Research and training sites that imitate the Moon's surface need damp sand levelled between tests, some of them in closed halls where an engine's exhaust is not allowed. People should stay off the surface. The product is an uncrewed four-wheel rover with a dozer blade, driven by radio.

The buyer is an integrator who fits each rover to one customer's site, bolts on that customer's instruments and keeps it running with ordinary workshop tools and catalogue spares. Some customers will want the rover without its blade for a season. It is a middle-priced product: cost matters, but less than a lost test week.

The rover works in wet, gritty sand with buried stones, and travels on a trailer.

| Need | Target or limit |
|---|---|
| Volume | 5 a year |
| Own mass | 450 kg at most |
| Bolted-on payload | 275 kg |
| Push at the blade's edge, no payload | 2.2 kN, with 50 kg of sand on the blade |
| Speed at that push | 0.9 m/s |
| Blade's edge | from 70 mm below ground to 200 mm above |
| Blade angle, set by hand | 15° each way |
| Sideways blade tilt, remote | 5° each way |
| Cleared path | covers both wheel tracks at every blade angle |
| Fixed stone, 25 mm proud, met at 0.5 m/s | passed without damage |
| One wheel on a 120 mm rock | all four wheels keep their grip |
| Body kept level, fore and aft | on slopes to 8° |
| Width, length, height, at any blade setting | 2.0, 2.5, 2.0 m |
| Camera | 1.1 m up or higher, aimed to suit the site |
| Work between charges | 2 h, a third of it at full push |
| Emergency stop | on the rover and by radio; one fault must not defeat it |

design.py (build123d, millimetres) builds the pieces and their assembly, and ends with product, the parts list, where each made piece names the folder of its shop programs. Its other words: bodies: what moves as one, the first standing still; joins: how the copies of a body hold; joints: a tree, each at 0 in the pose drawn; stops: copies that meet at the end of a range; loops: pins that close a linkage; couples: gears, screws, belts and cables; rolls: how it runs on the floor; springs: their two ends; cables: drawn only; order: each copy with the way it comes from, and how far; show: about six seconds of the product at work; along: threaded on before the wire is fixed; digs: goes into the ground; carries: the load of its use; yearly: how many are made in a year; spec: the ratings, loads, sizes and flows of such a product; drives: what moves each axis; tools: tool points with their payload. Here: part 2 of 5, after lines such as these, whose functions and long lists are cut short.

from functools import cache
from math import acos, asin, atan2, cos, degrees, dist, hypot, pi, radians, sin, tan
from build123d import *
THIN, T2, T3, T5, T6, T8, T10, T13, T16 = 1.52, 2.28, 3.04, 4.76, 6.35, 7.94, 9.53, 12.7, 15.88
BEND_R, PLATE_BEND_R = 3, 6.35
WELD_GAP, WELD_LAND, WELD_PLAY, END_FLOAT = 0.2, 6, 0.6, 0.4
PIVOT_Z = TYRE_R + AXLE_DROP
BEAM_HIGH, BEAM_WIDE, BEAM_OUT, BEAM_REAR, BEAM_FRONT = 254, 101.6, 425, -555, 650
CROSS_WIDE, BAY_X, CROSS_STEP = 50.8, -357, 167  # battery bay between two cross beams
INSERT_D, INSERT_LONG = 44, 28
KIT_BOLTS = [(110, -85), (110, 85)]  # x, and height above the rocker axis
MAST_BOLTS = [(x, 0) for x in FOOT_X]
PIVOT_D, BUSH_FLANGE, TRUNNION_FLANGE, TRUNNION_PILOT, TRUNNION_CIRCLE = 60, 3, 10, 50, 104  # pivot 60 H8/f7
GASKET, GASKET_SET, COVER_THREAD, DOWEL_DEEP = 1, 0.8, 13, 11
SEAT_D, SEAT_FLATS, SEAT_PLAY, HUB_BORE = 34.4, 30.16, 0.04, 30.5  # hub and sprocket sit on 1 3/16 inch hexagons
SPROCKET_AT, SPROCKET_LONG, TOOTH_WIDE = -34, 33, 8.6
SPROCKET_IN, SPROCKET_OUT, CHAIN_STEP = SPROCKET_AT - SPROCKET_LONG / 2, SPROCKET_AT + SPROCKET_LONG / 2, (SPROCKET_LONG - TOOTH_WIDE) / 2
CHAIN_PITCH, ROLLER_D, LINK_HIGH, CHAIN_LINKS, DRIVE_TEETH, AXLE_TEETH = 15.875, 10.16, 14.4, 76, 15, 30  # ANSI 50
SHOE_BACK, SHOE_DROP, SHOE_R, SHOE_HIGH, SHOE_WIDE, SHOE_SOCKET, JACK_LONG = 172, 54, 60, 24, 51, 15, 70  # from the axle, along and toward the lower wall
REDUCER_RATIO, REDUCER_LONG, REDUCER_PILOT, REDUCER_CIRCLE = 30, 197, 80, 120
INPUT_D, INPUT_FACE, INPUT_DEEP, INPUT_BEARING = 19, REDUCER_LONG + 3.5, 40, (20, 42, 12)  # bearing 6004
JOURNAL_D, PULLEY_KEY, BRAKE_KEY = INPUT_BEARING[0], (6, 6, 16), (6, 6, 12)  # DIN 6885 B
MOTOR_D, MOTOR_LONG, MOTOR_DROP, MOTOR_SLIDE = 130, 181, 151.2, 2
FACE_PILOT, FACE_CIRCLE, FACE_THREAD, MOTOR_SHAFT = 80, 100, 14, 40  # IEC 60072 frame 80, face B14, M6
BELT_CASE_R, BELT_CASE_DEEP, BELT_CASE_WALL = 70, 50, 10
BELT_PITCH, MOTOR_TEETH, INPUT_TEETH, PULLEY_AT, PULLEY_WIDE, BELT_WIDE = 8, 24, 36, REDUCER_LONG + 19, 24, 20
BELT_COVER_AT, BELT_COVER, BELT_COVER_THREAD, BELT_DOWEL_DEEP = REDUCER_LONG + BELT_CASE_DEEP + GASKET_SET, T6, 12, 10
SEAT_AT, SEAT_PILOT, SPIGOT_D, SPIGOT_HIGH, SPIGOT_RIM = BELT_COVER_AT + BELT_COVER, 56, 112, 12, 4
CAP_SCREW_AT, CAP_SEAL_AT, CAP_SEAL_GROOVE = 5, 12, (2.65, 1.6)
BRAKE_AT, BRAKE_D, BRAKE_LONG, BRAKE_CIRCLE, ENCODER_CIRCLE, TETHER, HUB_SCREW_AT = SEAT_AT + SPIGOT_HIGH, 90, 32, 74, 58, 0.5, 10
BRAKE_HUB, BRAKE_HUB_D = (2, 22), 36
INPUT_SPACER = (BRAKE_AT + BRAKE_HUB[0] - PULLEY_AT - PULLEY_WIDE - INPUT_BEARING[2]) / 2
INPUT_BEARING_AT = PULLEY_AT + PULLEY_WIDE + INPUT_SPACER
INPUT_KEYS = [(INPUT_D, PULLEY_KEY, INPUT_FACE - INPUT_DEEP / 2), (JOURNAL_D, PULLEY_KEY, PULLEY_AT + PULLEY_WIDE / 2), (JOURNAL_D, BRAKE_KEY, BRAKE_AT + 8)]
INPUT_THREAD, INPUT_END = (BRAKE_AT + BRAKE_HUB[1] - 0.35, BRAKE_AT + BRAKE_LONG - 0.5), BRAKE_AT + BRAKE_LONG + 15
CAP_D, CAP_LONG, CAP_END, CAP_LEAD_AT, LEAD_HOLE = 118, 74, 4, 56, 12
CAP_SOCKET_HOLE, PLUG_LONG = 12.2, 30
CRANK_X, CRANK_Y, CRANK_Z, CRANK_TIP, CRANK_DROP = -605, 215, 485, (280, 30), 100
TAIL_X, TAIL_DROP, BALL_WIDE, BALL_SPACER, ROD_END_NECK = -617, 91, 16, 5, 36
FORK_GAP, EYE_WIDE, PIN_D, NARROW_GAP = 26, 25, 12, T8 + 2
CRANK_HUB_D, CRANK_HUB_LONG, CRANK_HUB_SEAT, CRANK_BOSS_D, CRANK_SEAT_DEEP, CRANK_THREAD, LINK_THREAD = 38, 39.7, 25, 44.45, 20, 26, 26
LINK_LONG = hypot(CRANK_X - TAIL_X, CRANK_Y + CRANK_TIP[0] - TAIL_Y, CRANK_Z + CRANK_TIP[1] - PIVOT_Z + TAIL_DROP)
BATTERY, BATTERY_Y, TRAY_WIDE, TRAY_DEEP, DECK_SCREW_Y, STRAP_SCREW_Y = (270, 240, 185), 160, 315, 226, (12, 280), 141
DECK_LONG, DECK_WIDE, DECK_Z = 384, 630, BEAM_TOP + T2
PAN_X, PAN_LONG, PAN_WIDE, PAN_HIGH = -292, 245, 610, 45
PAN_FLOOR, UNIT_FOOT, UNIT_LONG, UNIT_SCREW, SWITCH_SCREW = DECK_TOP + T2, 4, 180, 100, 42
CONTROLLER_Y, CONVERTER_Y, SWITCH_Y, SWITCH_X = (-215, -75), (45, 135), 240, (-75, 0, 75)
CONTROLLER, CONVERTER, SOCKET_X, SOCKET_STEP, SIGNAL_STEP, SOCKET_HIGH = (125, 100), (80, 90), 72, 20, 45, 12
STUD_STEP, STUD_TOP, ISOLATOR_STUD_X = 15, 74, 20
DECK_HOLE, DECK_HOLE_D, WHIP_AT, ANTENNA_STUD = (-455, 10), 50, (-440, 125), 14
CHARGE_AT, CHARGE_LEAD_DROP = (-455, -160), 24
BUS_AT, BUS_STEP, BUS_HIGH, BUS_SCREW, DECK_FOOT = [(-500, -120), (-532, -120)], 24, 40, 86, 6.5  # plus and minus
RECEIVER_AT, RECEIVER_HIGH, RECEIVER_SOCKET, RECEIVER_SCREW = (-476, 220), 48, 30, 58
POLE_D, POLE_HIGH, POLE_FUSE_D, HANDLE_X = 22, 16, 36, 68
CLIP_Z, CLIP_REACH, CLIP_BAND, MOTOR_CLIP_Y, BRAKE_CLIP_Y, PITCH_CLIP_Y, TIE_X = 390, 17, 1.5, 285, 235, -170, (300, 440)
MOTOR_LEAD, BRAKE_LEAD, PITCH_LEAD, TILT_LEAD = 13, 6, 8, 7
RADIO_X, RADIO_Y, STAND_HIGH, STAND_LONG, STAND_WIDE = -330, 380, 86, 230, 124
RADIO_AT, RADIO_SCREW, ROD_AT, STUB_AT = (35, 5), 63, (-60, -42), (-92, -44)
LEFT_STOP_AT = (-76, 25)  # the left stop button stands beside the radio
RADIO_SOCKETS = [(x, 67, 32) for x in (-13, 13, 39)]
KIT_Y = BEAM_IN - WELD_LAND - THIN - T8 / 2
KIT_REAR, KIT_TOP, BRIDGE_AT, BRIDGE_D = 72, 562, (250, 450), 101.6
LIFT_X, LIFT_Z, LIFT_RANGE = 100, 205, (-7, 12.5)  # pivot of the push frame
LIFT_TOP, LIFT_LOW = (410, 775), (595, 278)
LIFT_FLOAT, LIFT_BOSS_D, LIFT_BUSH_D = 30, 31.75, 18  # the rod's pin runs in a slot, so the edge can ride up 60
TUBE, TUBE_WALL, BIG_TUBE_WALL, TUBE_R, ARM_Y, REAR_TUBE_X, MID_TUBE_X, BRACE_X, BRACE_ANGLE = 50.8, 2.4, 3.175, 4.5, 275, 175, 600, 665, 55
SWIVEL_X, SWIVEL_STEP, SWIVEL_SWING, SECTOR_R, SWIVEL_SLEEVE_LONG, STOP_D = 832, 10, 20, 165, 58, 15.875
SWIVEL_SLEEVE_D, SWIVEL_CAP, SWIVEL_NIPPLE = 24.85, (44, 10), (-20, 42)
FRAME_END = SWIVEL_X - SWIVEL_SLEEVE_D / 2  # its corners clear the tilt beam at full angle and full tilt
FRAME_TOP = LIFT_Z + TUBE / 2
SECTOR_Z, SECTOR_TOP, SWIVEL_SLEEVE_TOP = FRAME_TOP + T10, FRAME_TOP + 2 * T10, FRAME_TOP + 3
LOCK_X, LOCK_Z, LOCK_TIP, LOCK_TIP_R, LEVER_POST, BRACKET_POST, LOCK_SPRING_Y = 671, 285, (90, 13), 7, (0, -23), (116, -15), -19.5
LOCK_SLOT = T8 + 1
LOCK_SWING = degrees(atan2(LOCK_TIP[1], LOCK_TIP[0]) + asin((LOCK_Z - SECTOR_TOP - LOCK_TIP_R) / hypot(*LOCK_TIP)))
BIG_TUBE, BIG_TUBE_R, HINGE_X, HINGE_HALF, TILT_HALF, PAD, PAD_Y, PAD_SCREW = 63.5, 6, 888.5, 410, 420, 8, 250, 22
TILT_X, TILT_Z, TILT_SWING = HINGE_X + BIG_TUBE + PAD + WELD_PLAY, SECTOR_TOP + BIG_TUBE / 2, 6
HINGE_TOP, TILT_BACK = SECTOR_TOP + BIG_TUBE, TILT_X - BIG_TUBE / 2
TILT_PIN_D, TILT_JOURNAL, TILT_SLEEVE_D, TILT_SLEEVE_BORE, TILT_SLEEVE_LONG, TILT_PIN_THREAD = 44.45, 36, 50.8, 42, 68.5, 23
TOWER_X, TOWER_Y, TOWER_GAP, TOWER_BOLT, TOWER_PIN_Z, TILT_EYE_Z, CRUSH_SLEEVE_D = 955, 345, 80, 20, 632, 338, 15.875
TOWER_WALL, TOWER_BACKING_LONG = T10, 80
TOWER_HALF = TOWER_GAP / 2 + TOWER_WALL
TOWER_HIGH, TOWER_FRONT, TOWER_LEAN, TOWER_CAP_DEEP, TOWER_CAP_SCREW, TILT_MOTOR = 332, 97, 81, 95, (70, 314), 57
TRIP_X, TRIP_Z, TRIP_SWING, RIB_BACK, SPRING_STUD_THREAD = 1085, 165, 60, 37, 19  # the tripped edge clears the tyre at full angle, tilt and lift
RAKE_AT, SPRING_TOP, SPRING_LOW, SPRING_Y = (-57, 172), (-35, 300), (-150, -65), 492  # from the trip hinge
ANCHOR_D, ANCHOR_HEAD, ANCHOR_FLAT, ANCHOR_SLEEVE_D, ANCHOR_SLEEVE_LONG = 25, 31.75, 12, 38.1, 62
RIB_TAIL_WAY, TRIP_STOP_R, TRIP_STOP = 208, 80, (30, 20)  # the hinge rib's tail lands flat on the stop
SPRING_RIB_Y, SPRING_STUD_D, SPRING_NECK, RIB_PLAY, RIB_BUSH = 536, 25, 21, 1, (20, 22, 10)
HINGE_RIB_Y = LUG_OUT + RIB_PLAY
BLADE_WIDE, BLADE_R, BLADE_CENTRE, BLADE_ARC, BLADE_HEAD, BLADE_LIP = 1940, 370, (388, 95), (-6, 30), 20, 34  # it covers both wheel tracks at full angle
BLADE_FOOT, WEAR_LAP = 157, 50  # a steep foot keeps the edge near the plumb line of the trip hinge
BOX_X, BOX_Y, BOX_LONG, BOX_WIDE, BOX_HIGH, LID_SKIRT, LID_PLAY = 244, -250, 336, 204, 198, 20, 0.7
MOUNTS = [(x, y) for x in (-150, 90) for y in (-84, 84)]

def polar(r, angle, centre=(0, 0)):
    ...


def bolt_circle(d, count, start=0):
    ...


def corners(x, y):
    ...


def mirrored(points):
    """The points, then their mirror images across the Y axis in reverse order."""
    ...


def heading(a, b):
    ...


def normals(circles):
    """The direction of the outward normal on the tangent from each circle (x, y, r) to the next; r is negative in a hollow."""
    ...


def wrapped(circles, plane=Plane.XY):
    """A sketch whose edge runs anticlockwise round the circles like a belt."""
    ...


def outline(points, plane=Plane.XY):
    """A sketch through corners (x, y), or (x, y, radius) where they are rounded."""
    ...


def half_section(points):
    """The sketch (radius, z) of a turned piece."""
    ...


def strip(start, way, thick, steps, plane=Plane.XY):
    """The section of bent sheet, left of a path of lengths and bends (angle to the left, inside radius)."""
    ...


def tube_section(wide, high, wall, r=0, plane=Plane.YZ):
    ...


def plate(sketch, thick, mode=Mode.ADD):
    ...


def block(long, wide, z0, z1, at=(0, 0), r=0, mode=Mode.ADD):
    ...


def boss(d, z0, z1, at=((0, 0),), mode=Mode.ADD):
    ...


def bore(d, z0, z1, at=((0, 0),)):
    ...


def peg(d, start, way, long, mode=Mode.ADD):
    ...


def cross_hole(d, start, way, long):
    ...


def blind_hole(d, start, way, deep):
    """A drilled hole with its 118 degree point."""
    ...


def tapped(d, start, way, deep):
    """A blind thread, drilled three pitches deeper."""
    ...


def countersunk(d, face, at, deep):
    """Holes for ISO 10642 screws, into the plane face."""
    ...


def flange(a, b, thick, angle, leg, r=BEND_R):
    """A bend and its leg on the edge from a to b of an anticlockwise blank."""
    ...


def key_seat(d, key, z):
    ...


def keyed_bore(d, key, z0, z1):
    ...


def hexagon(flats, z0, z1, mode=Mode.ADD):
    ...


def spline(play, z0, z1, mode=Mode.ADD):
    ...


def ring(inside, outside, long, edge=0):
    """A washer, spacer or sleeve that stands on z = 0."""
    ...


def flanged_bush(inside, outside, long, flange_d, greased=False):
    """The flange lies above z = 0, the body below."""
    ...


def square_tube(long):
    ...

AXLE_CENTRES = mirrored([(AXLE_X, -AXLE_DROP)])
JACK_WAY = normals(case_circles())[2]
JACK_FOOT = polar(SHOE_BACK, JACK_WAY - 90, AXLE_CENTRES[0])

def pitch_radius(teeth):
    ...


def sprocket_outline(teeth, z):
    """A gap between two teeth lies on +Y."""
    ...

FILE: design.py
@cache
def chain_rollers():
    """The rollers' centres, clockwise from the top of the drive sprocket; the lower run lies over the shoe."""
    small, large, bend = pitch_radius(DRIVE_TEETH), pitch_radius(AXLE_TEETH), SHOE_R + LINK_HIGH / 2 + 0.4
    axle, shoe = AXLE_CENTRES[0], polar(SHOE_DROP + SHOE_R, JACK_WAY, JACK_FOOT)
    to_shoe, to_axle, taut = (a % 360 for a in normals([(0, 0, small), (*shoe, -bend), (*axle, large)]))

    def arc(centre, r, a, b, links):
        return links, lambda f: polar(r, a + (b - a) * f, centre)

    def run(a, b):
        return dist(a, b) / CHAIN_PITCH, lambda f: (a[0] + (b[0] - a[0]) * f, a[1] + (b[1] - a[1]) * f)

    path = [arc((0, 0), small, 90, taut, (90 - taut) * DRIVE_TEETH / 360),
            run(polar(small, taut), polar(large, taut, axle)),
            arc(axle, large, taut, to_axle - 360, (taut - to_axle + 360) * AXLE_TEETH / 360),
            run(polar(large, to_axle, axle), polar(-bend, to_axle, shoe)),
            arc(shoe, -bend, to_axle, to_shoe, radians(to_shoe - to_axle) * bend / CHAIN_PITCH),
            run(polar(-bend, to_shoe, shoe), polar(small, to_shoe)),
            arc((0, 0), small, to_shoe, 90, (to_shoe - 90) * DRIVE_TEETH / 360)]
    path[5] = (path[5][0] + CHAIN_LINKS - sum(links for links, _ in path), path[5][1])
    rollers, passed = [], 0
    for links, point in path:
        while len(rollers) < min(passed + links, CHAIN_LINKS):
            rollers.append(point((len(rollers) - passed) / links))
        passed += links
    return rollers


def make_chain():
    # Its links are one solid
    rollers = chain_rollers()
    links = [Pos((a[0] + b[0]) / 2, (a[1] + b[1]) / 2) * Rot(0, 0, heading(a, b)) for a, b in zip(rollers, rollers[1:] + rollers[:1])]
    inside, leaf = 4.8, 2
    with BuildPart() as part:
        for outer in (0, 1):
            with BuildSketch(Plane.XY.offset(inside + outer * leaf), Plane.XY.offset(-inside - (outer + 1) * leaf)):
                with Locations(*links[outer::2]):
                    SlotCenterToCenter(CHAIN_PITCH, LINK_HIGH - 1.4 * outer)
            extrude(amount=leaf)
        boss(ROLLER_D, -inside, inside, rollers)
    return part.part


def make_axle_sprocket():
    half = SPROCKET_LONG / 2
    with BuildPart() as part:
        plate(sprocket_outline(AXLE_TEETH, half - TOOTH_WIDE), TOOTH_WIDE)
        boss(56, -half, half)
        hexagon(SEAT_FLATS, -half, half, Mode.SUBTRACT)
    return part.part


def make_twin_sprocket():
    half = SPROCKET_LONG / 2
    with BuildPart() as part:
        boss(54, -half, half)
        for z in (-half, half - TOOTH_WIDE):
            plate(sprocket_outline(DRIVE_TEETH, z), TOOTH_WIDE)
        spline(0.03, -half, half, Mode.SUBTRACT)
    return part.part


def make_sprocket_washer():
    return ring(9, 40, T3)


def make_chain_shoe():
    """Its crown is at the origin, and faces +Y. It rides on the tension screw's tip, between the case's floor and the cover.
    The screw is backed off until the shoe lies on the wall while the cover goes on."""
    with BuildPart() as part:
        with BuildSketch():
            with BuildLine():
                Polyline((-25, -5.5), (-25, -SHOE_HIGH), (25, -SHOE_HIGH), (25, -5.5))
                ThreePointArc((25, -5.5), (0, 0), (-25, -5.5))
            make_face()
        extrude(amount=SHOE_WIDE / 2, both=True)
        cross_hole(12.2, (0, -SHOE_HIGH, 0), (0, 1, 0), SHOE_SOCKET)
    return part.part


# Drive

def make_reducer_housing():
    with BuildPart() as part:
        revolve(half_section([(17.55, -6), (REDUCER_PILOT / 2 - 0.02, -6), (REDUCER_PILOT / 2 - 0.02, 0), (82, 0), (82, 85, 14), (66, 115, 14),
                              (66, REDUCER_LONG), (FACE_PILOT / 2 - 0.02, REDUCER_LONG), (FACE_PILOT / 2 - 0.02, REDUCER_LONG + 3),
                              (17.55, REDUCER_LONG + 3)]), Axis.Z)
        bore(10, 0, 20, bolt_circle(REDUCER_CIRCLE, 4, 45))
        bore(6, REDUCER_LONG - FACE_THREAD, REDUCER_LONG, bolt_circle(FACE_CIRCLE, 4))
    return part.part


def make_reducer_output():
    with BuildPart() as part:
        boss(35, SPROCKET_OUT, 30)
        spline(0, SPROCKET_IN + 0.5, SPROCKET_OUT)
        bore(8, SPROCKET_IN, SPROCKET_IN + 22)
    return part.part


def make_reducer_input():
    """The hollow input for an IEC 80 shaft, 19 x 40 with key."""
    with BuildPart() as part:
        boss(35, 30.5, INPUT_FACE)
        keyed_bore(INPUT_D, PULLEY_KEY, INPUT_FACE - INPUT_DEEP - 2, INPUT_FACE)
    return part.part


def make_input_shaft():
    """It plugs into the reducer and runs in the brake seat's bearing: pulley, bearing and brake hub under one M16 x 1.5 nut, and a stub for the encoder."""
    plug, journal, start, (relief, tip) = INPUT_D / 2 - 0.01, JOURNAL_D / 2 + 0.005, INPUT_FACE - INPUT_DEEP, INPUT_THREAD
    with BuildPart() as part:
        revolve(half_section([(0, start), (plug - 0.8, start), (plug, start + 0.8), (plug, INPUT_FACE), (12.5, INPUT_FACE), (12.5, PULLEY_AT), (journal, PULLEY_AT),
                              (journal, relief - 3.65), (journal - 0.5, relief - 3.15), (6.8, relief - 3.15), (6.8, relief), (8, relief), (8, tip - 1), (7, tip),
                              (4, tip), (4, INPUT_END - 0.5), (3.5, INPUT_END), (0, INPUT_END)]), Axis.Z)
        for key in INPUT_KEYS:
            key_seat(*key)
    return part.part


def make_motor_stator():
    """Its face is at z = 0, its body below."""
    with BuildPart() as part:
        boss(MOTOR_D, -MOTOR_LONG, 0)
        fillet(part.edges().sort_by(Axis.Z)[0], 10)
        boss(FACE_PILOT - 0.04, 0, 3)
        block(44, 20, 20 - MOTOR_LONG, 70 - MOTOR_LONG, (0, -MOTOR_D / 2 - 5), 4)  # terminal box
        boss(18, 4 - MOTOR_LONG, 20 - MOTOR_LONG, [(0, -MOTOR_D / 2 - 6)])
        bore(25.1, -60, 3)
        bore(6, -FACE_THREAD, 0, bolt_circle(FACE_CIRCLE, 4))
    return part.part


def make_motor_rotor():
    with BuildPart() as part:
        boss(25, -59.9, 0)
        boss(INPUT_D - 0.02, 0, MOTOR_SHAFT)
        key_seat(INPUT_D, PULLEY_KEY, PULLEY_AT - REDUCER_LONG + PULLEY_WIDE / 2)
        bore(6, MOTOR_SHAFT - 16, MOTOR_SHAFT)
    return part.part


def make_pulley_spacer():
    return ring(INPUT_D + 0.1, 24.5, PULLEY_AT - REDUCER_LONG, 0.3)


def make_brake_spacer():
    return ring(JOURNAL_D + 0.1, 25, INPUT_SPACER, 0.3)


def make_pulley_washer():
    return ring(6.6, 28, T2)


def pulley_radius(teeth):
    return teeth * BELT_PITCH / 2 / pi - 0.69  # HTD 8M: the pitch line lies in the belt


def pulley(teeth, shaft, flanged):
    r = pulley_radius(teeth)
    with BuildPart() as part:
        boss(2 * r, 0, PULLEY_WIDE)
        bore(5, 0, PULLEY_WIDE, bolt_circle(2 * r - 1.6, teeth, 180 / teeth))
        if flanged:
            boss(2 * r + 7, 0, 1.5)
            boss(2 * r + 7, PULLEY_WIDE - 1.5, PULLEY_WIDE)
        keyed_bore(shaft, PULLEY_KEY, 0, PULLEY_WIDE)
    return part.part


def make_belt():
    # Without its teeth
    face = Plane.XY.offset((PULLEY_WIDE - BELT_WIDE) / 2)
    with BuildPart() as part:
        for back, mode in ((2.6, Mode.ADD), (0, Mode.SUBTRACT)):
            plate(wrapped([(0, 0, pulley_radius(INPUT_TEETH) + back), (0, -MOTOR_DROP, pulley_radius(MOTOR_TEETH) + back)], face), BELT_WIDE, mode)
    return part.part


BELT_CENTRES = [(0, 0), (0, -MOTOR_DROP)]
FACE_SCREWS = [(x + u, y + v) for x, y in BELT_CENTRES for u, v in bolt_circle(FACE_CIRCLE, 4)]
MOTOR_SLOTS = [(BELT_CENTRES[1], FACE_PILOT + 0.2), *[(at, 6.6) for at in FACE_SCREWS[4:]]]
BELT_SCREW_R = BELT_CASE_R - BELT_CASE_WALL / 2
BELT_COVER_SCREWS = mirrored([polar(BELT_SCREW_R, 45), (BELT_SCREW_R, -MOTOR_DROP / 2), polar(BELT_SCREW_R, -45, BELT_CENTRES[1])])
BELT_DOWELS = [(s * BELT_SCREW_R, s * 35 - MOTOR_DROP / 2) for s in (-1, 1)]
BELT_CLIP_SCREWS = [Plane((s * BELT_CASE_R, -CLIP_REACH, BELT_CASE_DEEP / 2), z_dir=(s, 0, 0)) for s in (-1, 1)]


def make_belt_case():
    with BuildPart() as part:
        plate(wrapped([(*c, BELT_CASE_R) for c in BELT_CENTRES]), BELT_CASE_DEEP)
        plate(wrapped([(*c, BELT_CASE_R - BELT_CASE_WALL) for c in BELT_CENTRES], Plane.XY.offset(BELT_CASE_WALL)), BELT_CASE_DEEP, Mode.SUBTRACT)
        bore(FACE_PILOT, 0, BELT_CASE_WALL)
        bore(6.6, 0, BELT_CASE_WALL, FACE_SCREWS[:4])
        for (x, y), wide in MOTOR_SLOTS:  # the motor slides to tension the belt
            plate(wrapped([(x, y + s * MOTOR_SLIDE, wide / 2) for s in (-1, 1)]), BELT_CASE_WALL, Mode.SUBTRACT)
        for at in BELT_COVER_SCREWS:
            tapped(5, (*at, BELT_CASE_DEEP), (0, 0, -1), BELT_COVER_THREAD)
        for at in BELT_DOWELS:
            blind_hole(4, (*at, BELT_CASE_DEEP), (0, 0, -1), BELT_DOWEL_DEEP)
        for wall in BELT_CLIP_SCREWS:
            cross_hole(5, wall.origin, -wall.z_dir, BELT_CASE_WALL)
    return part.part


def make_belt_gasket():
    with BuildPart() as part:
        plate(wrapped([(*c, BELT_CASE_R) for c in BELT_CENTRES]), GASKET)
        plate(wrapped([(*c, BELT_CASE_R - BELT_CASE_WALL) for c in BELT_CENTRES]), GASKET, Mode.SUBTRACT)
        bore(5.5, 0, GASKET, BELT_COVER_SCREWS + BELT_DOWELS)
    return part.part


def make_belt_cover():
    """Two dowels hold its bore in line with the reducer."""
    with BuildPart() as part:
        plate(wrapped([(*c, BELT_CASE_R) for c in BELT_CENTRES]), BELT_COVER)
        bore(SEAT_PILOT, 0, BELT_COVER)
        bore(5.5, 0, BELT_COVER, BELT_COVER_SCREWS)
        bore(4, 0, BELT_COVER, BELT_DOWELS)
        bore(5, 0, BELT_COVER, bolt_circle(BRAKE_CIRCLE, 3, 90))
    return part.part


def make_brake_seat():
    """Its pilot stands in the belt cover and holds the shaft's bearing; its rim centres the brake and carries the cap's O-ring."""
    low, top, outside, pilot = INPUT_BEARING_AT - SEAT_AT, SPIGOT_HIGH + SPIGOT_RIM, SPIGOT_D / 2 - 0.1, SEAT_PILOT / 2 - 0.015
    race, shoulder, hub, recess = INPUT_BEARING[1] / 2 - 0.005, low + INPUT_BEARING[2], BRAKE_HUB_D / 2 + 1, BRAKE_D / 2 + 0.02
    near, far, floor = CAP_SEAL_AT - CAP_SEAL_GROOVE[0] / 2, CAP_SEAL_AT + CAP_SEAL_GROOVE[0] / 2, SPIGOT_D / 2 - CAP_SEAL_GROOVE[1]
    with BuildPart() as part:
        revolve(half_section([(race + 0.5, low), (pilot - 0.6, low), (pilot, low + 0.6), (pilot, 0), (outside, 0), (outside, near), (floor, near), (floor, far),
                              (outside, far), (outside, top - 0.6), (outside - 0.6, top), (recess + 0.5, top), (recess, top - 0.5), (recess, SPIGOT_HIGH),
                              (hub, SPIGOT_HIGH), (hub, shoulder), (race, shoulder), (race, low + 0.5)]), Axis.Z)
        bore(5.5, 0, SPIGOT_HIGH, bolt_circle(BRAKE_CIRCLE, 3, 90))
        for s in (-1, 1):
            tapped(5, (s * SPIGOT_D / 2, 0, CAP_SCREW_AT), (-s, 0, 0), 11)
    return part.part


def make_cap_seal():
    with BuildPart() as part:
        Torus(55, 1)
    return part.part


def make_brake():
    with BuildPart() as part:
        boss(BRAKE_D, 0, BRAKE_LONG)
        block(12, 8, 10, BRAKE_LONG + 18, (0, -BRAKE_D / 2 - 2), 2)  # hand release
        bore(BRAKE_HUB_D + 0.4, 0, BRAKE_LONG)
        bore(5.5, 0, BRAKE_LONG, bolt_circle(BRAKE_CIRCLE, 3, 90))
        bore(3, BRAKE_LONG - 8, BRAKE_LONG, bolt_circle(ENCODER_CIRCLE, 2))
    return part.part


def make_brake_hub():
    with BuildPart() as part:
        boss(BRAKE_HUB_D, *BRAKE_HUB)
        keyed_bore(JOURNAL_D, BRAKE_KEY, *BRAKE_HUB)
    return part.part


def make_encoder():
    with BuildPart() as part:
        boss(46, 0, 20)
        block(ENCODER_CIRCLE + 10, 12, 0, TETHER, r=4)  # spring tether
        bore(16.1, 0, 17)
        bore(3.4, 0, TETHER, bolt_circle(ENCODER_CIRCLE, 2))
        cross_hole(4, (0, 0, HUB_SCREW_AT), (0, 1, 0), 24)
    return part.part


def make_encoder_hub():
    with BuildPart() as part:
        boss(16, 1, 15)
        bore(8.02, 1, 15)
        cross_hole(3, (0, 0, HUB_SCREW_AT), (0, 1, 0), 9)
    return part.part


def make_drive_cap():
    inside, outside = SPIGOT_D / 2, CAP_D / 2
    with BuildPart() as part:
        revolve(half_section([(inside + 0.8, 0), (outside, 0), (outside, CAP_LONG - 2), (outside - 2, CAP_LONG), (0, CAP_LONG), (0, CAP_LONG - CAP_END),
                              (inside, CAP_LONG - CAP_END), (inside, 1.8)]), Axis.Z)
        cross_hole(5.5, (-CAP_D, 0, CAP_SCREW_AT), (1, 0, 0), 2 * CAP_D)
        cross_hole(CAP_SOCKET_HOLE, (0, 0, CAP_LEAD_AT), (1, 0, 0), CAP_D)  # for the socket of brake and encoder
    return part.part


def make_cap_socket():
    """With its angled plug, whose lead leaves along +Y."""
    rise = BELT_CASE_R + CLIP_BAND + BRAKE_LEAD / 2 - CAP_D / 2
    with BuildPart() as part:
        boss(12, -11, 0)
        hexagon(17, 0, 4)
        boss(15, 4, rise + 7)
        peg(12, (0, 0, rise), (0, 1, 0), PLUG_LONG)
    return part.part


# Differential and actuators

def make_crank_plate():
    with BuildPart() as part:
        plate(wrapped([(0, -CRANK_DROP, 17), (150, -85, -125), (*CRANK_TIP, 17), (160, 48, 60), (0, 0, 28)]), T6)
        bore(CRANK_HUB_SEAT, 0, T6)
        bore(PIN_D, 0, T6, [(0, -CRANK_DROP)])
        bore(12.2, 0, T6, [CRANK_TIP])
    return part.part


def make_crank_hub():
    seat, half = CRANK_HUB_SEAT / 2 + 0.03, CRANK_HUB_LONG / 2
    end = [(CRANK_HUB_D / 2, FORK_GAP / 2), (seat, FORK_GAP / 2), (seat, half - 0.4), (seat - 0.4, half), (10.3, half), (10, half - 0.3)]
    with BuildPart() as part:
        revolve(half_section(end + [(r, -z) for r, z in reversed(end)]), Axis.Z)
        cross_hole(6, (0, 0, 0), (0, 1, 0), CRANK_HUB_D)  # for a grease nipple
    return part.part


def make_crank_screw():
    with BuildPart() as part:
        boss(30, 0, 14)
        boss(19.96, -60, 0)
        boss(16, -82, -60)
        hexagon(10, 6, 14, Mode.SUBTRACT)
    return part.part


def make_link_rod():
    long = LINK_LONG - 2 * ROD_END_NECK
    with BuildPart() as part:
        boss(19.05, 0, long)
        chamfer(part.edges().filter_by(GeomType.CIRCLE), 0.5)
        tapped(12, (0, 0, 0), (0, 0, 1), LINK_THREAD)
        tapped(12, (0, 0, long), (0, 0, -1), LINK_THREAD)
    return part.part


def make_rod_end():
    """The bolt runs along X, the shank along +Z."""
    with BuildPart() as part:
        peg(32, (-6, 0, 0), (1, 0, 0), 12)
        boss(11, 12, 20)
        boss(12, 20, 54)
        Sphere(11.13, rotation=(0, 90, 0), mode=Mode.SUBTRACT)
    return part.part


def make_rod_end_ball():
    with BuildPart() as part:
        Sphere(11.1)
        Box(30, 30, BALL_WIDE, mode=Mode.INTERSECT)
        bore(12.05, -BALL_WIDE, BALL_WIDE)
    return part.part


def make_ball_spacer():
    return ring(12.2, 15.5, BALL_SPACER)


def clevis_pin(gap):
    """Through a fork of two 6.35 plates; the head is under z = 0, the groove takes a DIN 6799 clip."""
    r, groove = PIN_D / 2 - 0.03, gap + 2 * T6 + 0.3
    with BuildPart() as part:
        revolve(half_section([(0, -4), (8.5, -4), (9, -3.5), (9, 0), (r, 0), (r, groove), (4.5, groove), (4.5, groove + 1.15), (r, groove + 1.15),
                              (r, groove + 4), (r - 1, groove + 5), (0, groove + 5)]), Axis.Z)
    return part.part


def make_long_pin():
    return clevis_pin(FORK_GAP)


def make_short_pin():
    return clevis_pin(NARROW_GAP)


def actuator_eye(z, neck):
    """An eye for a pin along Y, on a tongue that runs to z + neck."""
    peg(28, (0, -EYE_WIDE / 2, z), (0, 1, 0), EYE_WIDE)
    block(22, EYE_WIDE, min(z, z + neck), max(z, z + neck))
    cross_hole(PIN_D, (0, -EYE_WIDE, z), (0, 1, 0), 2 * EYE_WIDE)


def actuator_case(neck, gearbox, tube_d, tube_end, rod_d, motor_d, motor_long, motor_side):
    """Rear eye at the origin, tube along +Z, the motor beside it in the direction motor_side."""
    motor = polar((tube_d + motor_d) / 2 + 5, motor_side)
    with BuildPart() as part:
        plate(wrapped([(0, 0, tube_d / 2 + 8), (*motor, motor_d / 2 + 2)], Plane.XY.offset(neck)), gearbox)
        fillet(part.edges().group_by(Axis.Z)[0], 6)
        boss(motor_d, neck + gearbox, neck + gearbox + motor_long, [motor])
        fillet(part.edges().sort_by(Axis.Z)[-1], 8)
        boss(tube_d, neck + gearbox, tube_end)
        boss(tube_d + 4, tube_end - 14, tube_end)  # rod wiper
        boss(16, neck - 14, neck, [motor])  # socket
        actuator_eye(0, neck)
        bore(rod_d + 0.1, neck + 10, tube_end)
    return part.part


def actuator_rod(d, long):
    """Its eye is at the origin, the rod below."""
    with BuildPart() as part:
        boss(d, -long, -24)
        actuator_eye(0, -26)
    return part.part


# Batteries and power deck

DECK_SCREWS = [at for y in DECK_SCREW_Y for at in corners(CROSS_STEP, y)]
PAN_SCREWS = [(s * UNIT_SCREW, y) for y in CONTROLLER_Y + CONVERTER_Y for s in (-1, 1)] + [(x, SWITCH_Y + s * SWITCH_SCREW) for x in SWITCH_X for s in (-1, 1)]
DECK_UNIT_SCREWS = [(x, y + s * step) for (x, y), step in zip([*BUS_AT, RECEIVER_AT], (BUS_SCREW, BUS_SCREW, RECEIVER_SCREW)) for s in (-1, 1)]
BUS_STUDS = [(0, BUS_STEP * (k - 2.5)) for k in range(6)]


def hat_section(top, high, foot, thick, r, plane):
    """Sheet bent to a hat: feet on the plane's X axis, top wide and high outside."""
    leg, bend = high - 2 * (r + thick), r + thick
    return strip((-top / 2 - foot, 0), 0, thick, [foot - r, (90, r), leg, (-90, r), top - 2 * bend, (-90, r), leg, (90, r), foot - r], plane)


def make_battery_tray():
    """Drawn bottom up: its flanges hang on the cross beams."""
    with BuildPart() as part:
        extrude(hat_section(BATTERY[0] + 2 * T2 + 1, TRAY_DEEP, 48, T2, BEND_R, Plane.XZ), TRAY_WIDE / 2, both=True)
        bore(7, 0, T2, [(x, y - BATTERY_Y) for x, y in DECK_SCREWS if y > 0])
        bore(8.7, TRAY_DEEP - T2, TRAY_DEEP, bolt_circle(2 * STRAP_SCREW_Y, 2, 90))
    return part.part


def make_battery_strap():
    with BuildPart() as part:
        extrude(hat_section(BATTERY[1] + 2 * T2 + 1, BATTERY[2] + T2, 30, T2, BEND_R, Plane.YZ), 25, both=True)
        bore(7, 0, T2, bolt_circle(2 * STRAP_SCREW_Y, 2, 90))
    return part.part


TERMINALS = [(-95, -80), (-95, 80)]


def make_battery():
    with BuildPart() as part:
        block(*BATTERY[:2], 0, BATTERY[2], r=10)
        chamfer(part.edges().group_by(Axis.Z)[-1] + part.edges().group_by(Axis.Z)[0], 4)
        boss(POLE_D, BATTERY[2], BATTERY[2] + POLE_HIGH, TERMINALS)
        bore(8, BATTERY[2] + 2, BATTERY[2] + POLE_HIGH, TERMINALS)
        for s in (-1, 1):  # handles
            block(14, 124, BATTERY[2], BATTERY[2] + 33, (s * HANDLE_X, 0), 4)
            block(14, 100, BATTERY[2], BATTERY[2] + 25, (s * HANDLE_X, 0), mode=Mode.SUBTRACT)
    return part.part


def make_main_fuse():
    """It is bolted on the plus pole, whose top is z = 0, and hoods it."""
    with BuildPart() as part:
        boss(POLE_FUSE_D, 1 - POLE_HIGH, 12)
        fillet(part.edges().sort_by(Axis.Z)[-1], 3)
        bore(POLE_D + 0.5, -POLE_HIGH, 0)
        bore(8.5, 0, 6)
        bore(16, 6, 12)
    return part.part


def make_deck():
    with BuildPart() as part:
        block(DECK_LONG, DECK_WIDE, 0, T6, r=8)
        countersunk(6, Plane.XY.offset(T6), DECK_SCREWS, T6)
        bore(5, 0, T6, [(x + PAN_X - BAY_X, y) for x, y in PAN_SCREWS] + [(x - BAY_X, y) for x, y in DECK_UNIT_SCREWS])
        for d, (x, y) in ((DECK_HOLE_D, DECK_HOLE), (9, WHIP_AT), (22.5, CHARGE_AT)):
            bore(d, 0, T6, [(x - BAY_X, y)])
    return part.part


def make_charge_socket():
    with BuildPart() as part:
        revolve(half_section([(0, -30), (10, -30), (10, -14), (11, -14), (11, 0), (16, 0), (16, 4), (14, 4), (14, 18, 3), (0, 18)]), Axis.Z)
    return part.part


def grommet(hole, wall, lip):
    a, b, c = hole / 2 - lip, hole / 2, hole / 2 + 0.4 * lip
    with BuildPart() as part:
        revolve(half_section([(a, -2), (c, -2), (c, 0), (b, 0), (b, wall), (c, wall), (c, wall + 2), (a, wall + 2)]), Axis.Z)
    return part.part


def folded_pan(long, wide, high, thick):
    """A floor with four walls folded up, relieved at the corners."""
    x, y, relief = long / 2 - BEND_R - thick, wide / 2 - BEND_R - thick, 1.5
    block(2 * x, 2 * (y - relief), 0, thick)
    block(2 * (x - relief), 2 * y, 0, thick)
    for s in (-1, 1):
        flange((s * x, s * (relief - y)), (s * x, s * (y - relief)), thick, 90, high - BEND_R - thick)
        flange((s * (x - relief), s * y), (s * (relief - x), s * y), thick, 90, high - BEND_R - thick)


def make_power_pan():
    with BuildPart() as part:
        folded_pan(PAN_LONG, PAN_WIDE, PAN_HIGH, T2)
        bore(5.5, 0, T2, PAN_SCREWS)
        bore(15, 0, T2, [(x + BAY_X - PAN_X, y) for x, y in DECK_SCREWS if x > 0])  # the deck unscrews with all that is on it
    return part.part


def finned_unit(wide, high):
    """A sealed case with cooling fins, two feet, and keyed sockets at each end."""
    with BuildPart() as part:
        block(UNIT_LONG, wide, 0, high, r=8)
        chamfer(part.edges().group_by(Axis.Z)[-1], 4)
        with Locations((0, 0, high)), GridLocations(0, 14, 1, wide // 14 - 1):
            Box(110, 8, 36, mode=Mode.SUBTRACT)
        block(2 * UNIT_SCREW + 18, wide - 30, 0, UNIT_FOOT, r=5)
        boss(20, high, high + SOCKET_HIGH, corners(SOCKET_X, SOCKET_STEP))
        if wide > 2 * SIGNAL_STEP:
            boss(12, high, high + SOCKET_HIGH, corners(SOCKET_X, SIGNAL_STEP))
        bore(5.5, 0, UNIT_FOOT, bolt_circle(2 * UNIT_SCREW, 2))
    return part.part


def switch_foot():
    block(30, 2 * SWITCH_SCREW + 16, 0, UNIT_FOOT, r=6)
    bore(5.5, 0, UNIT_FOOT, bolt_circle(2 * SWITCH_SCREW, 2, 90))


def make_contactor():
    with BuildPart() as part:
        switch_foot()
        boss(58, 0, 60)
        boss(12, 60, STUD_TOP, bolt_circle(2 * STUD_STEP, 2, 90))
        boss(8, 60, STUD_TOP, [(STUD_STEP, 0)])  # coil and mirror contact
    return part.part


def make_fuse_block():
    with BuildPart() as part:
        switch_foot()
        block(42, 66, 0, 60, r=5)
        boss(12, 60, STUD_TOP, bolt_circle(2 * STUD_STEP, 2, 90))
        boss(8, 60, STUD_TOP, bolt_circle(2 * STUD_STEP, 2))  # fused taps
    return part.part


def make_isolator():
    with BuildPart() as part:
        switch_foot()
        block(62, 62, 0, 60, r=8)
        boss(30, 60, 72, [(-12, 0)])
        block(10, 44, 72, 90, (-12, 0), 3)
        boss(12, 60, STUD_TOP, [(ISOLATOR_STUD_X, s * STUD_STEP) for s in (-1, 1)])
    return part.part


def make_stud_boot():
    """It is stretched over a stud, whose top is z = 0, and its lead."""
    with BuildPart() as part:
        revolve(half_section([(5.5, -14), (9, -14), (9, 0), (7, 6), (5.5, 6)]), Axis.Z)
    return part.part


def deck_unit(wide, screw, high, sockets):
    """A closed case on two feet, with hooded sockets on top."""
    with BuildPart() as part:
        block(28, 2 * screw + 14, 0, DECK_FOOT, r=5)
        block(wide, 2 * screw - 20, 0, high - 10, r=5)
        boss(18, high - 10, high, sockets)
        bore(5.5, 0, DECK_FOOT, bolt_circle(2 * screw, 2, 90))
    return part.part


def make_radio_stand():
    with BuildPart() as part:
        extrude(hat_section(STAND_LONG, STAND_HIGH, 34, T5, PLATE_BEND_R, Plane.XZ), STAND_WIDE / 2, both=True)
        bore(4, STAND_HIGH - T5, STAND_HIGH, [(RADIO_AT[0] + s * RADIO_SCREW, RADIO_AT[1]) for s in (-1, 1)])
        bore(9, STAND_HIGH - T5, STAND_HIGH, [ROD_AT, STUB_AT])
        bore(22.3, STAND_HIGH - T5, STAND_HIGH, [LEFT_STOP_AT])
    return part.part


def make_radio():
    with BuildPart() as part:
        block(110, 110, 0, 54, r=6)
        block(114, 114, 54, 64, r=7)
        block(2 * RADIO_SCREW + 10, 40, 0, 3, r=4)
        for socket in RADIO_SOCKETS:
            peg(14, socket, (0, -1, 0), 12)
        bore(4.5, 0, 3, bolt_circle(2 * RADIO_SCREW, 2))
    return part.part


def antenna(base_d, base_high, d, high, tip):
    """It stands on z = 0, held by a nut on its M8 stud."""
    with BuildPart() as part:
        revolve(half_section([(0, -ANTENNA_STUD), (4, -ANTENNA_STUD), (4, 0), (base_d / 2, 0), (base_d / 2, base_high), (d / 2, base_high + 8),
                              (d / 2, high - tip), (d / 4, high - tip + 4), (d / 4, high), (0, high)]), Axis.Z)
    return part.part


# Blade kit: side plates, bridge and shelf

def make_side_plate():
    """Its origin is on the rocker axis."""
    top, low, front, pivot = KIT_TOP - PIVOT_Z, -BEAM_HIGH / 2, BEAM_FRONT + T5, (LIFT_X, LIFT_Z - PIVOT_Z)
    with BuildPart() as part:
        plate(wrapped([(*pivot, LIFT_X - KIT_REAR), (160, low - 20, -20), (front - 5, low + 5, 5), (front - 5, top - 5, 5), (KIT_REAR + 5, top - 5, 5)]), T8)
        bore(11, 0, T8, KIT_BOLTS + MAST_BOLTS)
        bore(LIFT_BOSS_D + WELD_GAP, 0, T8, [pivot])
        bore(70, 0, T8, [(BRIDGE_AT[0], BRIDGE_AT[1] - PIVOT_Z)])  # vents the bridge
    return part.part


def make_kit_shim():
    """Its gauge is picked to fill the gap between the two weldments."""
    return ring(11, INSERT_D, THIN)


def make_lift_boss():
    return ring(LIFT_BUSH_D, LIFT_BOSS_D, EYE_WIDE, 0.5)


def make_bridge():
    return ring(BRIDGE_D - 2 * T5, BRIDGE_D, 2 * KIT_Y - T8)


def make_lift_cheek():
    """Its origin is the middle of the bridge."""
    eye = (LIFT_TOP[0] - BRIDGE_AT[0], LIFT_TOP[1] - BRIDGE_AT[1])
    with BuildPart() as part:
        plate(wrapped([(0, 0, 70), (112, 252, -40), (*eye, 18), (105, 337, 25), (28, 328, 20), (0, 285, 20)]), T6)
        bore(BRIDGE_D + 2 * WELD_GAP, 0, T6)
        bore(PIN_D, 0, T6, [eye])
        bore(10, 0, T6, [(40, 318), (68, 320)])
    return part.part


def make_shelf():
    with BuildPart() as part:
        block(BOX_LONG + 14, BOX_WIDE + 14, 0, T6, r=8)
        for x in (-75, 85):
            block(100, 100, 0, T6, (x, 12), 15, Mode.SUBTRACT)
        bore(6, 0, T6, MOUNTS)
    return part.part


def make_shelf_gusset():
    top = KIT_TOP - BRIDGE_AT[1]
    with BuildPart() as part:
        plate(outline(mirrored([(58, 20), (150, top - 15), (150, top)])), T6)
        bore(BRIDGE_D, 0, T6)
    return part.part


# Push frame

def make_push_arm():
    return square_tube(FRAME_END - REAR_TUBE_X - TUBE / 2)


def make_rear_tube():
    with BuildPart() as part:
        add(square_tube(2 * KIT_Y + 56))
    return part.part


def make_cross_tube():
    with BuildPart() as part:
        add(square_tube(2 * ARM_Y - TUBE))
        bore(5, -TUBE, 0)  # vent
    return part.part


BRACE_LONG = (FRAME_END - TUBE - BRACE_X) / cos(radians(BRACE_ANGLE))


def make_push_brace():
    with BuildPart() as part:
        extrude(tube_section(TUBE, TUBE, TUBE_WALL, TUBE_R, Plane.YZ.offset(-TUBE)), BRACE_LONG + 2 * TUBE)
        split(bisect_by=Plane((0, 0, 0), z_dir=(*polar(1, 90 - BRACE_ANGLE), 0)))
        split(bisect_by=Plane((BRACE_LONG, 0, 0), z_dir=(*polar(1, 180 - BRACE_ANGLE), 0)))
        cross_hole(5, (BRACE_LONG / 2, 0, 0), (0, -1, 0), TUBE)  # vent
    return part.part


def make_push_lug():
    reach = REAR_TUBE_X - TUBE / 2 - LIFT_X
    with BuildPart() as part:
        plate(wrapped([(0, 0, 19), (reach, -20, 0), (reach, 20, 0)]), T6)
        bore(PIN_D, 0, T6)
    return part.part


def eye_lug(high, slot=0):
    """Stands on a tube; its pin is at the origin, at the top of the slot if it has one."""
    with BuildPart() as part:
        plate(wrapped([(0, 0, 15), (-15.5, -high, 0), (15.5, -high, 0)]), T6)
        if slot:
            with BuildSketch(), Locations((0, -slot / 2)):
                SlotOverall(slot + PIN_D, PIN_D + 0.3, rotation=90)
            extrude(amount=T6, mode=Mode.SUBTRACT)
        else:
            bore(PIN_D, 0, T6)
    return part.part


def make_lift_lug():
    return eye_lug(LIFT_LOW[1] - FRAME_TOP, LIFT_FLOAT)


def make_swivel_plate():
    with BuildPart() as part:
        plate(outline([(-217, -28, 5), (-140, -85, 20), (20, -110, 20), (85, -60, 15), (85, 60, 15), (20, 110, 20), (-140, 85, 20), (-217, 28, 5)]), T10)
        bore(25, 0, T10)
        block(46, LOCK_SLOT, 0, T10, (LOCK_X - SWIVEL_X - 12, 0), 1, Mode.SUBTRACT)
    return part.part


def make_swivel_sleeve():
    """Welded down the cross tube's face, it stands a little way into the swivel plate."""
    return ring(16.5, SWIVEL_SLEEVE_D, SWIVEL_SLEEVE_LONG, 0.5)


def make_swivel_cap():
    """Bolted down on the sleeve: the hinge frame turns on its shank, under its head."""
    shank, head, top, low = SWIVEL_SLEEVE_D / 2, SWIVEL_CAP[0] / 2, SWIVEL_CAP[1], SWIVEL_SLEEVE_TOP - SECTOR_TOP - WELD_PLAY
    with BuildPart() as part:
        revolve(half_section([(8.25, low), (shank - 0.6, low), (shank, low + 0.6), (shank, 0), (head, 0), (head, top - 2), (head - 2, top), (8.75, top), (8.25, top - 0.5)]), Axis.Z)
    return part.part


def make_swivel_stop():
    return ring(0, STOP_D, 50, 1)


def make_lock_lever():
    """Its pivot is at the origin. Its tongue stands through the notch into the swivel plate's slot, and works in shear; pressing the handle swings it out."""
    low = FRAME_TOP + 1.5 - LOCK_Z
    with BuildPart() as part:
        plate(wrapped([(0, 0, 13), (-28, -26, -19), (-6, low + 2, 2), (6, low + 2, 2), (24, -22, -16), (*LOCK_TIP, LOCK_TIP_R)]), T8)
        bore(PIN_D, 0, T8)
        bore(6, 0, T8, [LEVER_POST])
    return part.part


def lock_cheek(nose):
    """It holds the lever's pin, and reaches over the sector's rim to keep it down; the lever's post swings in its window."""
    foot, keeper = SECTOR_Z - LOCK_Z, SECTOR_TOP + WELD_PLAY - LOCK_Z
    plate(outline([(-52, foot), (-10, foot), (-10, keeper, 2), (14, keeper, 3), *nose, (-30, 14, 12)]), T6)
    plate(wrapped([(*polar(hypot(*LEVER_POST), 270 - turn), 4.5) for turn in (0, LOCK_SWING)]), T6, Mode.SUBTRACT)
    bore(PIN_D, 0, T6)


def make_lock_lug():
    with BuildPart() as part:
        lock_cheek([(14, 14, 8)])
    return part.part


def make_lock_bracket():
    x, y = BRACKET_POST
    with BuildPart() as part:
        lock_cheek([(22, -14, 6), (x + 10, y - 9, 6), (x + 10, y + 11, 6), (20, 14, 20)])
        bore(6, 0, T6, [BRACKET_POST])
    return part.part


def make_spring_post():
    """The spring's hook lies in the neck at z = 0."""
    foot = -32
    with BuildPart() as part:
        revolve(half_section([(0, foot), (2.5, foot), (3.02, foot + 1), (3.02, -1), (2, -1), (2, 1), (3.02, 1), (3.02, 2.5), (2.5, 3), (0, 3)]), Axis.Z)
    return part.part

def tension_spring(d, wire, long):
    """Close-wound along Z, with an open hook at each end; long is the length inside the hooks, from z = 0."""
    r = (d - wire) / 2  # the coils are rings
    first = r - wire / 2
    coils = round((long - 2 * (first + r)) / wire) + 1
    step = (long - 2 * (first + r)) / (coils - 1)
    ridges = [(d / 2 - wire * 0.35 * (k % 2 == 0), first + r + step * (k - 1) / 2) for k in range(2 * coils + 1)]
    with BuildPart() as part:
        revolve(half_section([(r - wire / 2, ridges[0][1]), *ridges, (r - wire / 2, ridges[-1][1])]), Axis.Z)
        for z, way in ((first, 1), (long - first, -1)):
            with BuildSketch(Plane.YZ):
                with Locations((0, z + way * r)):
                    Circle(0.45 * wire)
            revolve(axis=Axis((0, 0, z), (0, 1, 0)), revolution_arc=270)
            peg(0.8 * wire, (way * 0.5, 0, z + way * r), (-way, 0, 0), r + 0.5 - 0.2 * wire)
    return part.part


# Hinge frame and upright

def make_sector_plate():
    back, front = HINGE_X - BIG_TUBE / 2 - SWIVEL_X, HINGE_X + BIG_TUBE / 2 - SWIVEL_X
    with BuildPart() as part:
        with BuildSketch():
            with BuildLine():
                rim = CenterArc((0, 0), SECTOR_R, 150, 60)
                Polyline(rim @ 1, (back - 10, -140), (front, -140), (front, 140), (back - 10, 140), rim @ 0)
            make_face()
            with PolarLocations(SECTOR_R, 5, 180 - SWIVEL_SWING, 5 * SWIVEL_STEP):
                Rectangle(24, LOCK_SLOT, mode=Mode.SUBTRACT)
        extrude(amount=T10)
        bore(25, 0, T10)
        bore(6, 0, T10, [SWIVEL_NIPPLE])
    return part.part


PAD_SCREWS = [s * PAD_Y + e * PAD_SCREW for s in (-1, 1) for e in (-1, 1)]


def make_hinge_tube():
    """It lies along X; its front is -Y."""
    with BuildPart() as part:
        extrude(tube_section(BIG_TUBE, BIG_TUBE, BIG_TUBE_WALL, BIG_TUBE_R), HINGE_HALF, both=True)
        cross_hole(TILT_PIN_D + WELD_GAP, (0, -BIG_TUBE, 0), (0, 1, 0), 2 * BIG_TUBE)
        for d, side in ((16, BIG_TUBE), (11, -BIG_TUBE)):
            bore(d, 0, side, [(TOWER_Y + s * TOWER_BOLT, 0) for s in (-1, 1)])
        for x in PAD_SCREWS:
            cross_hole(9, (x, 0, 0), (0, -1, 0), BIG_TUBE)
    return part.part


def make_crush_sleeve():
    return ring(CRUSH_SLEEVE_D - 2 * TUBE_WALL, CRUSH_SLEEVE_D, BIG_TUBE - BIG_TUBE_WALL)


def make_wear_pad():
    with BuildPart() as part:
        block(80, 44, 0, PAD, r=6)
        countersunk(6, Plane.XY.offset(PAD), bolt_circle(2 * PAD_SCREW, 2), PAD)
    return part.part


def make_tilt_pin():
    """Welded through the hinge tube; its shoulder is at z = 0."""
    back, end = HINGE_X - BIG_TUBE / 2 - TILT_BACK + BUSH_FLANGE, TILT_SLEEVE_LONG + 2 * BUSH_FLANGE + END_FLOAT
    body, journal = TILT_PIN_D / 2, TILT_JOURNAL / 2 - 0.03
    with BuildPart() as part:
        revolve(half_section([(0, back), (body - 1, back), (body, back + 1), (body, 0), (journal, 0), (journal, end - 1), (journal - 1, end), (0, end)]), Axis.Z)
        tapped(12, (0, 0, end), (0, 0, -1), TILT_PIN_THREAD)
    return part.part


def make_tilt_washer():
    return ring(13, 50, T6)


def make_tower_foot():
    with BuildPart() as part:
        block(BIG_TUBE + 8, 2 * (TOWER_HALF + 9), 0, T13, r=4)
        bore(11, 0, T13, bolt_circle(2 * TOWER_BOLT, 2, 90))
    return part.part


def make_tower_backing():
    """It lies under the hinge tube and carries the pull of the upright's bolts out to the tube's side walls."""
    with BuildPart() as part:
        block(BIG_TUBE, TOWER_BACKING_LONG, 0, T10, r=4)
        bore(11, 0, T10, bolt_circle(2 * TOWER_BOLT, 2, 90))
    return part.part


def tower_back(z):
    return -10 + z / tan(radians(TOWER_LEAN)), z


def make_tower_side():
    """Its origin is the middle of the foot's top. A row of windows follows the sloping back; the top one tapers."""
    windows = [Pos(*polar(32 + 52 * k, TOWER_LEAN, (9, 0))) * Rot(0, 0, TOWER_LEAN - 90) for k in range(4)]
    with BuildPart() as part:
        plate(outline([tower_back(0), (35, 0), (35, 42, 8), (TOWER_FRONT, 78, 10), (TOWER_FRONT, TOWER_HIGH, 14), (*tower_back(TOWER_HIGH), 14)]), TOWER_WALL)
        for window, top in zip(windows, (9, 9, 9, 5)):
            plate(outline(mirrored([(9, -20, 4), (top, 20, 4)]), Plane(window)), TOWER_WALL, Mode.SUBTRACT)
        bore(5, 0, TOWER_WALL, [TOWER_CAP_SCREW])
    return part.part


def make_tower_cap():
    """A hood over the top of the upright and its pin, drawn top down."""
    half, bend = TOWER_HALF + T2, PLATE_BEND_R + T2
    leg, top, low = TOWER_CAP_DEEP - bend, tower_back(TOWER_HIGH)[0], tower_back(TOWER_HIGH - TOWER_CAP_DEEP)[0]
    with BuildPart() as part:
        extrude(strip((-half, TOWER_CAP_DEEP), -90, T2, [leg, (90, PLATE_BEND_R), 2 * (half - bend), (90, PLATE_BEND_R), leg], Plane.YZ), TOWER_FRONT, dir=(1, 0, 0))
        extrude(outline([(0, 0), (top, 0), (top, bend + 3), (low, TOWER_CAP_DEEP), (0, TOWER_CAP_DEEP)], Plane.XZ), half, both=True, mode=Mode.SUBTRACT)
        cross_hole(5.5, (TOWER_CAP_SCREW[0], -half, TOWER_HIGH + bend - TOWER_CAP_SCREW[1]), (0, 1, 0), 2 * half)
    return part.part


def make_tower_head():
    with BuildPart() as part:
        block(TOWER_GAP, 38, 0, T6, (0, 2))
        bore(PIN_D, 0, T6)
    return part.part


# Tilt beam and blade; the side views of trip lugs and ribs have their origin on the trip hinge

def make_tilt_beam():
    with BuildPart() as part:
        extrude(tube_section(BIG_TUBE, BIG_TUBE, BIG_TUBE_WALL, BIG_TUBE_R), TILT_HALF, both=True)
        cross_hole(TILT_SLEEVE_D + WELD_GAP, (0, -BIG_TUBE, 0), (0, 1, 0), 2 * BIG_TUBE)
        bore(16, 0, BIG_TUBE)  # over the grease nipple
        bore(7, -BIG_TUBE, 0)  # drain
    return part.part


def make_tilt_sleeve():
    with BuildPart() as part:
        add(ring(TILT_SLEEVE_BORE, TILT_SLEEVE_D, TILT_SLEEVE_LONG, 0.6))
        cross_hole(6, (0, 0, BIG_TUBE / 2), (0, 1, 0), TILT_SLEEVE_D)
    return part.part


def make_tilt_bush():
    return flanged_bush(TILT_JOURNAL + 0.06, TILT_SLEEVE_BORE + 0.08, 22, 50, greased=True)


def make_tilt_lug():
    return eye_lug(TILT_EYE_Z - HINGE_TOP)


def on_blade(angle, behind=0, along=0):
    """A point behind the blade's face, and further up along the tangent at that angle above its deepest line."""
    return polar(along, 90 - angle, polar(BLADE_R + behind, 180 - angle, BLADE_CENTRE))


RIB_HEEL, RIB_TOE = (-RIB_BACK, -25), on_blade(BLADE_ARC[0], T5 + 8, -BLADE_FOOT)
RIB_TOP = on_blade(BLADE_ARC[1], T5 + PLATE_BEND_R + BLADE_LIP, BLADE_HEAD + PLATE_BEND_R)


def make_trip_lug():
    beam_x, beam_z = TILT_X - TRIP_X, TILT_Z - TRIP_Z
    with BuildPart() as part:
        plate(wrapped([(0, 0, 16), (*RAKE_AT, 20), (beam_x - 30, beam_z + 30, 10), (*SPRING_LOW, 28)]), T13)
        bore(12.2, 0, T13)
        bore(10.2, 0, T13, [RAKE_AT])
        bore(ANCHOR_SLEEVE_D + WELD_GAP, 0, T13, [SPRING_LOW])
        bore(30, 0, T13, [(beam_x, beam_z)])  # vents the beam
    return part.part


def make_trip_stop():
    """The rib's tail lands on the edge that lies on the X axis."""
    with BuildPart() as part:
        block(*TRIP_STOP, 0, T13, (0, -TRIP_STOP[1] / 2), 1.5)
    return part.part


def make_anchor_sleeve():
    return ring(ANCHOR_D, ANCHOR_SLEEVE_D, ANCHOR_SLEEVE_LONG, 0.6)


def make_spring_anchor():
    """It turns in its sleeve, so that the bolt through its head, along X at the origin, stays in line with the spring."""
    r, head = ANCHOR_D / 2 - 0.08, ANCHOR_HEAD / 2
    end = -head - ANCHOR_SLEEVE_LONG - END_FLOAT
    with BuildPart() as part:
        revolve(half_section([(0, end), (r - 1, end), (r, end + 1), (r, -head), (head, -head), (head, head - 1), (head - 1, head), (0, head)]), Axis.Z)
        cross_hole(13, (-head, 0, 0), (1, 0, 0), ANCHOR_HEAD)
        cross_hole(25, (-ANCHOR_FLAT, 0, 0), (-1, 0, 0), head)
        tapped(8, (0, 0, end), (0, 0, 1), 20)
    return part.part


def make_rake_stop():
    """Each of its four sides lies at another distance from the bolt."""
    set_to = -RIB_BACK - RAKE_AT[0]
    with BuildPart() as part:
        plate(outline([(4 - set_to, 2 - set_to, 2), (set_to, 2 - set_to, 2), (set_to, set_to + 2, 2), (4 - set_to, set_to + 2, 2)]), T10)
        bore(10.2, 0, T10)
    return part.part


def make_trip_bush():
    return flanged_bush(12.2, RIB_BUSH[0] - 0.06, T10 + 2 * RIB_PLAY, 31)


def make_spring_stud():
    """Bolted to the hinge rib at z = 0, with its far end in the spring rib; the spring's eye lies in its neck."""
    r, neck, eye, end = SPRING_STUD_D / 2 - 0.05, SPRING_NECK / 2, SPRING_Y - HINGE_RIB_Y - T10, SPRING_RIB_Y + T5 + 3 - HINGE_RIB_Y - T10
    with BuildPart() as part:
        revolve(half_section([(0, 0), (r - 0.5, 0), (r, 0.5), (r, eye - 7), (neck, eye - 7), (neck, eye + 7), (r, eye + 7), (r, end - 1), (r - 1, end), (0, end)]), Axis.Z)
        tapped(10, (0, 0, 0), (0, 0, 1), SPRING_STUD_THREAD)
    return part.part
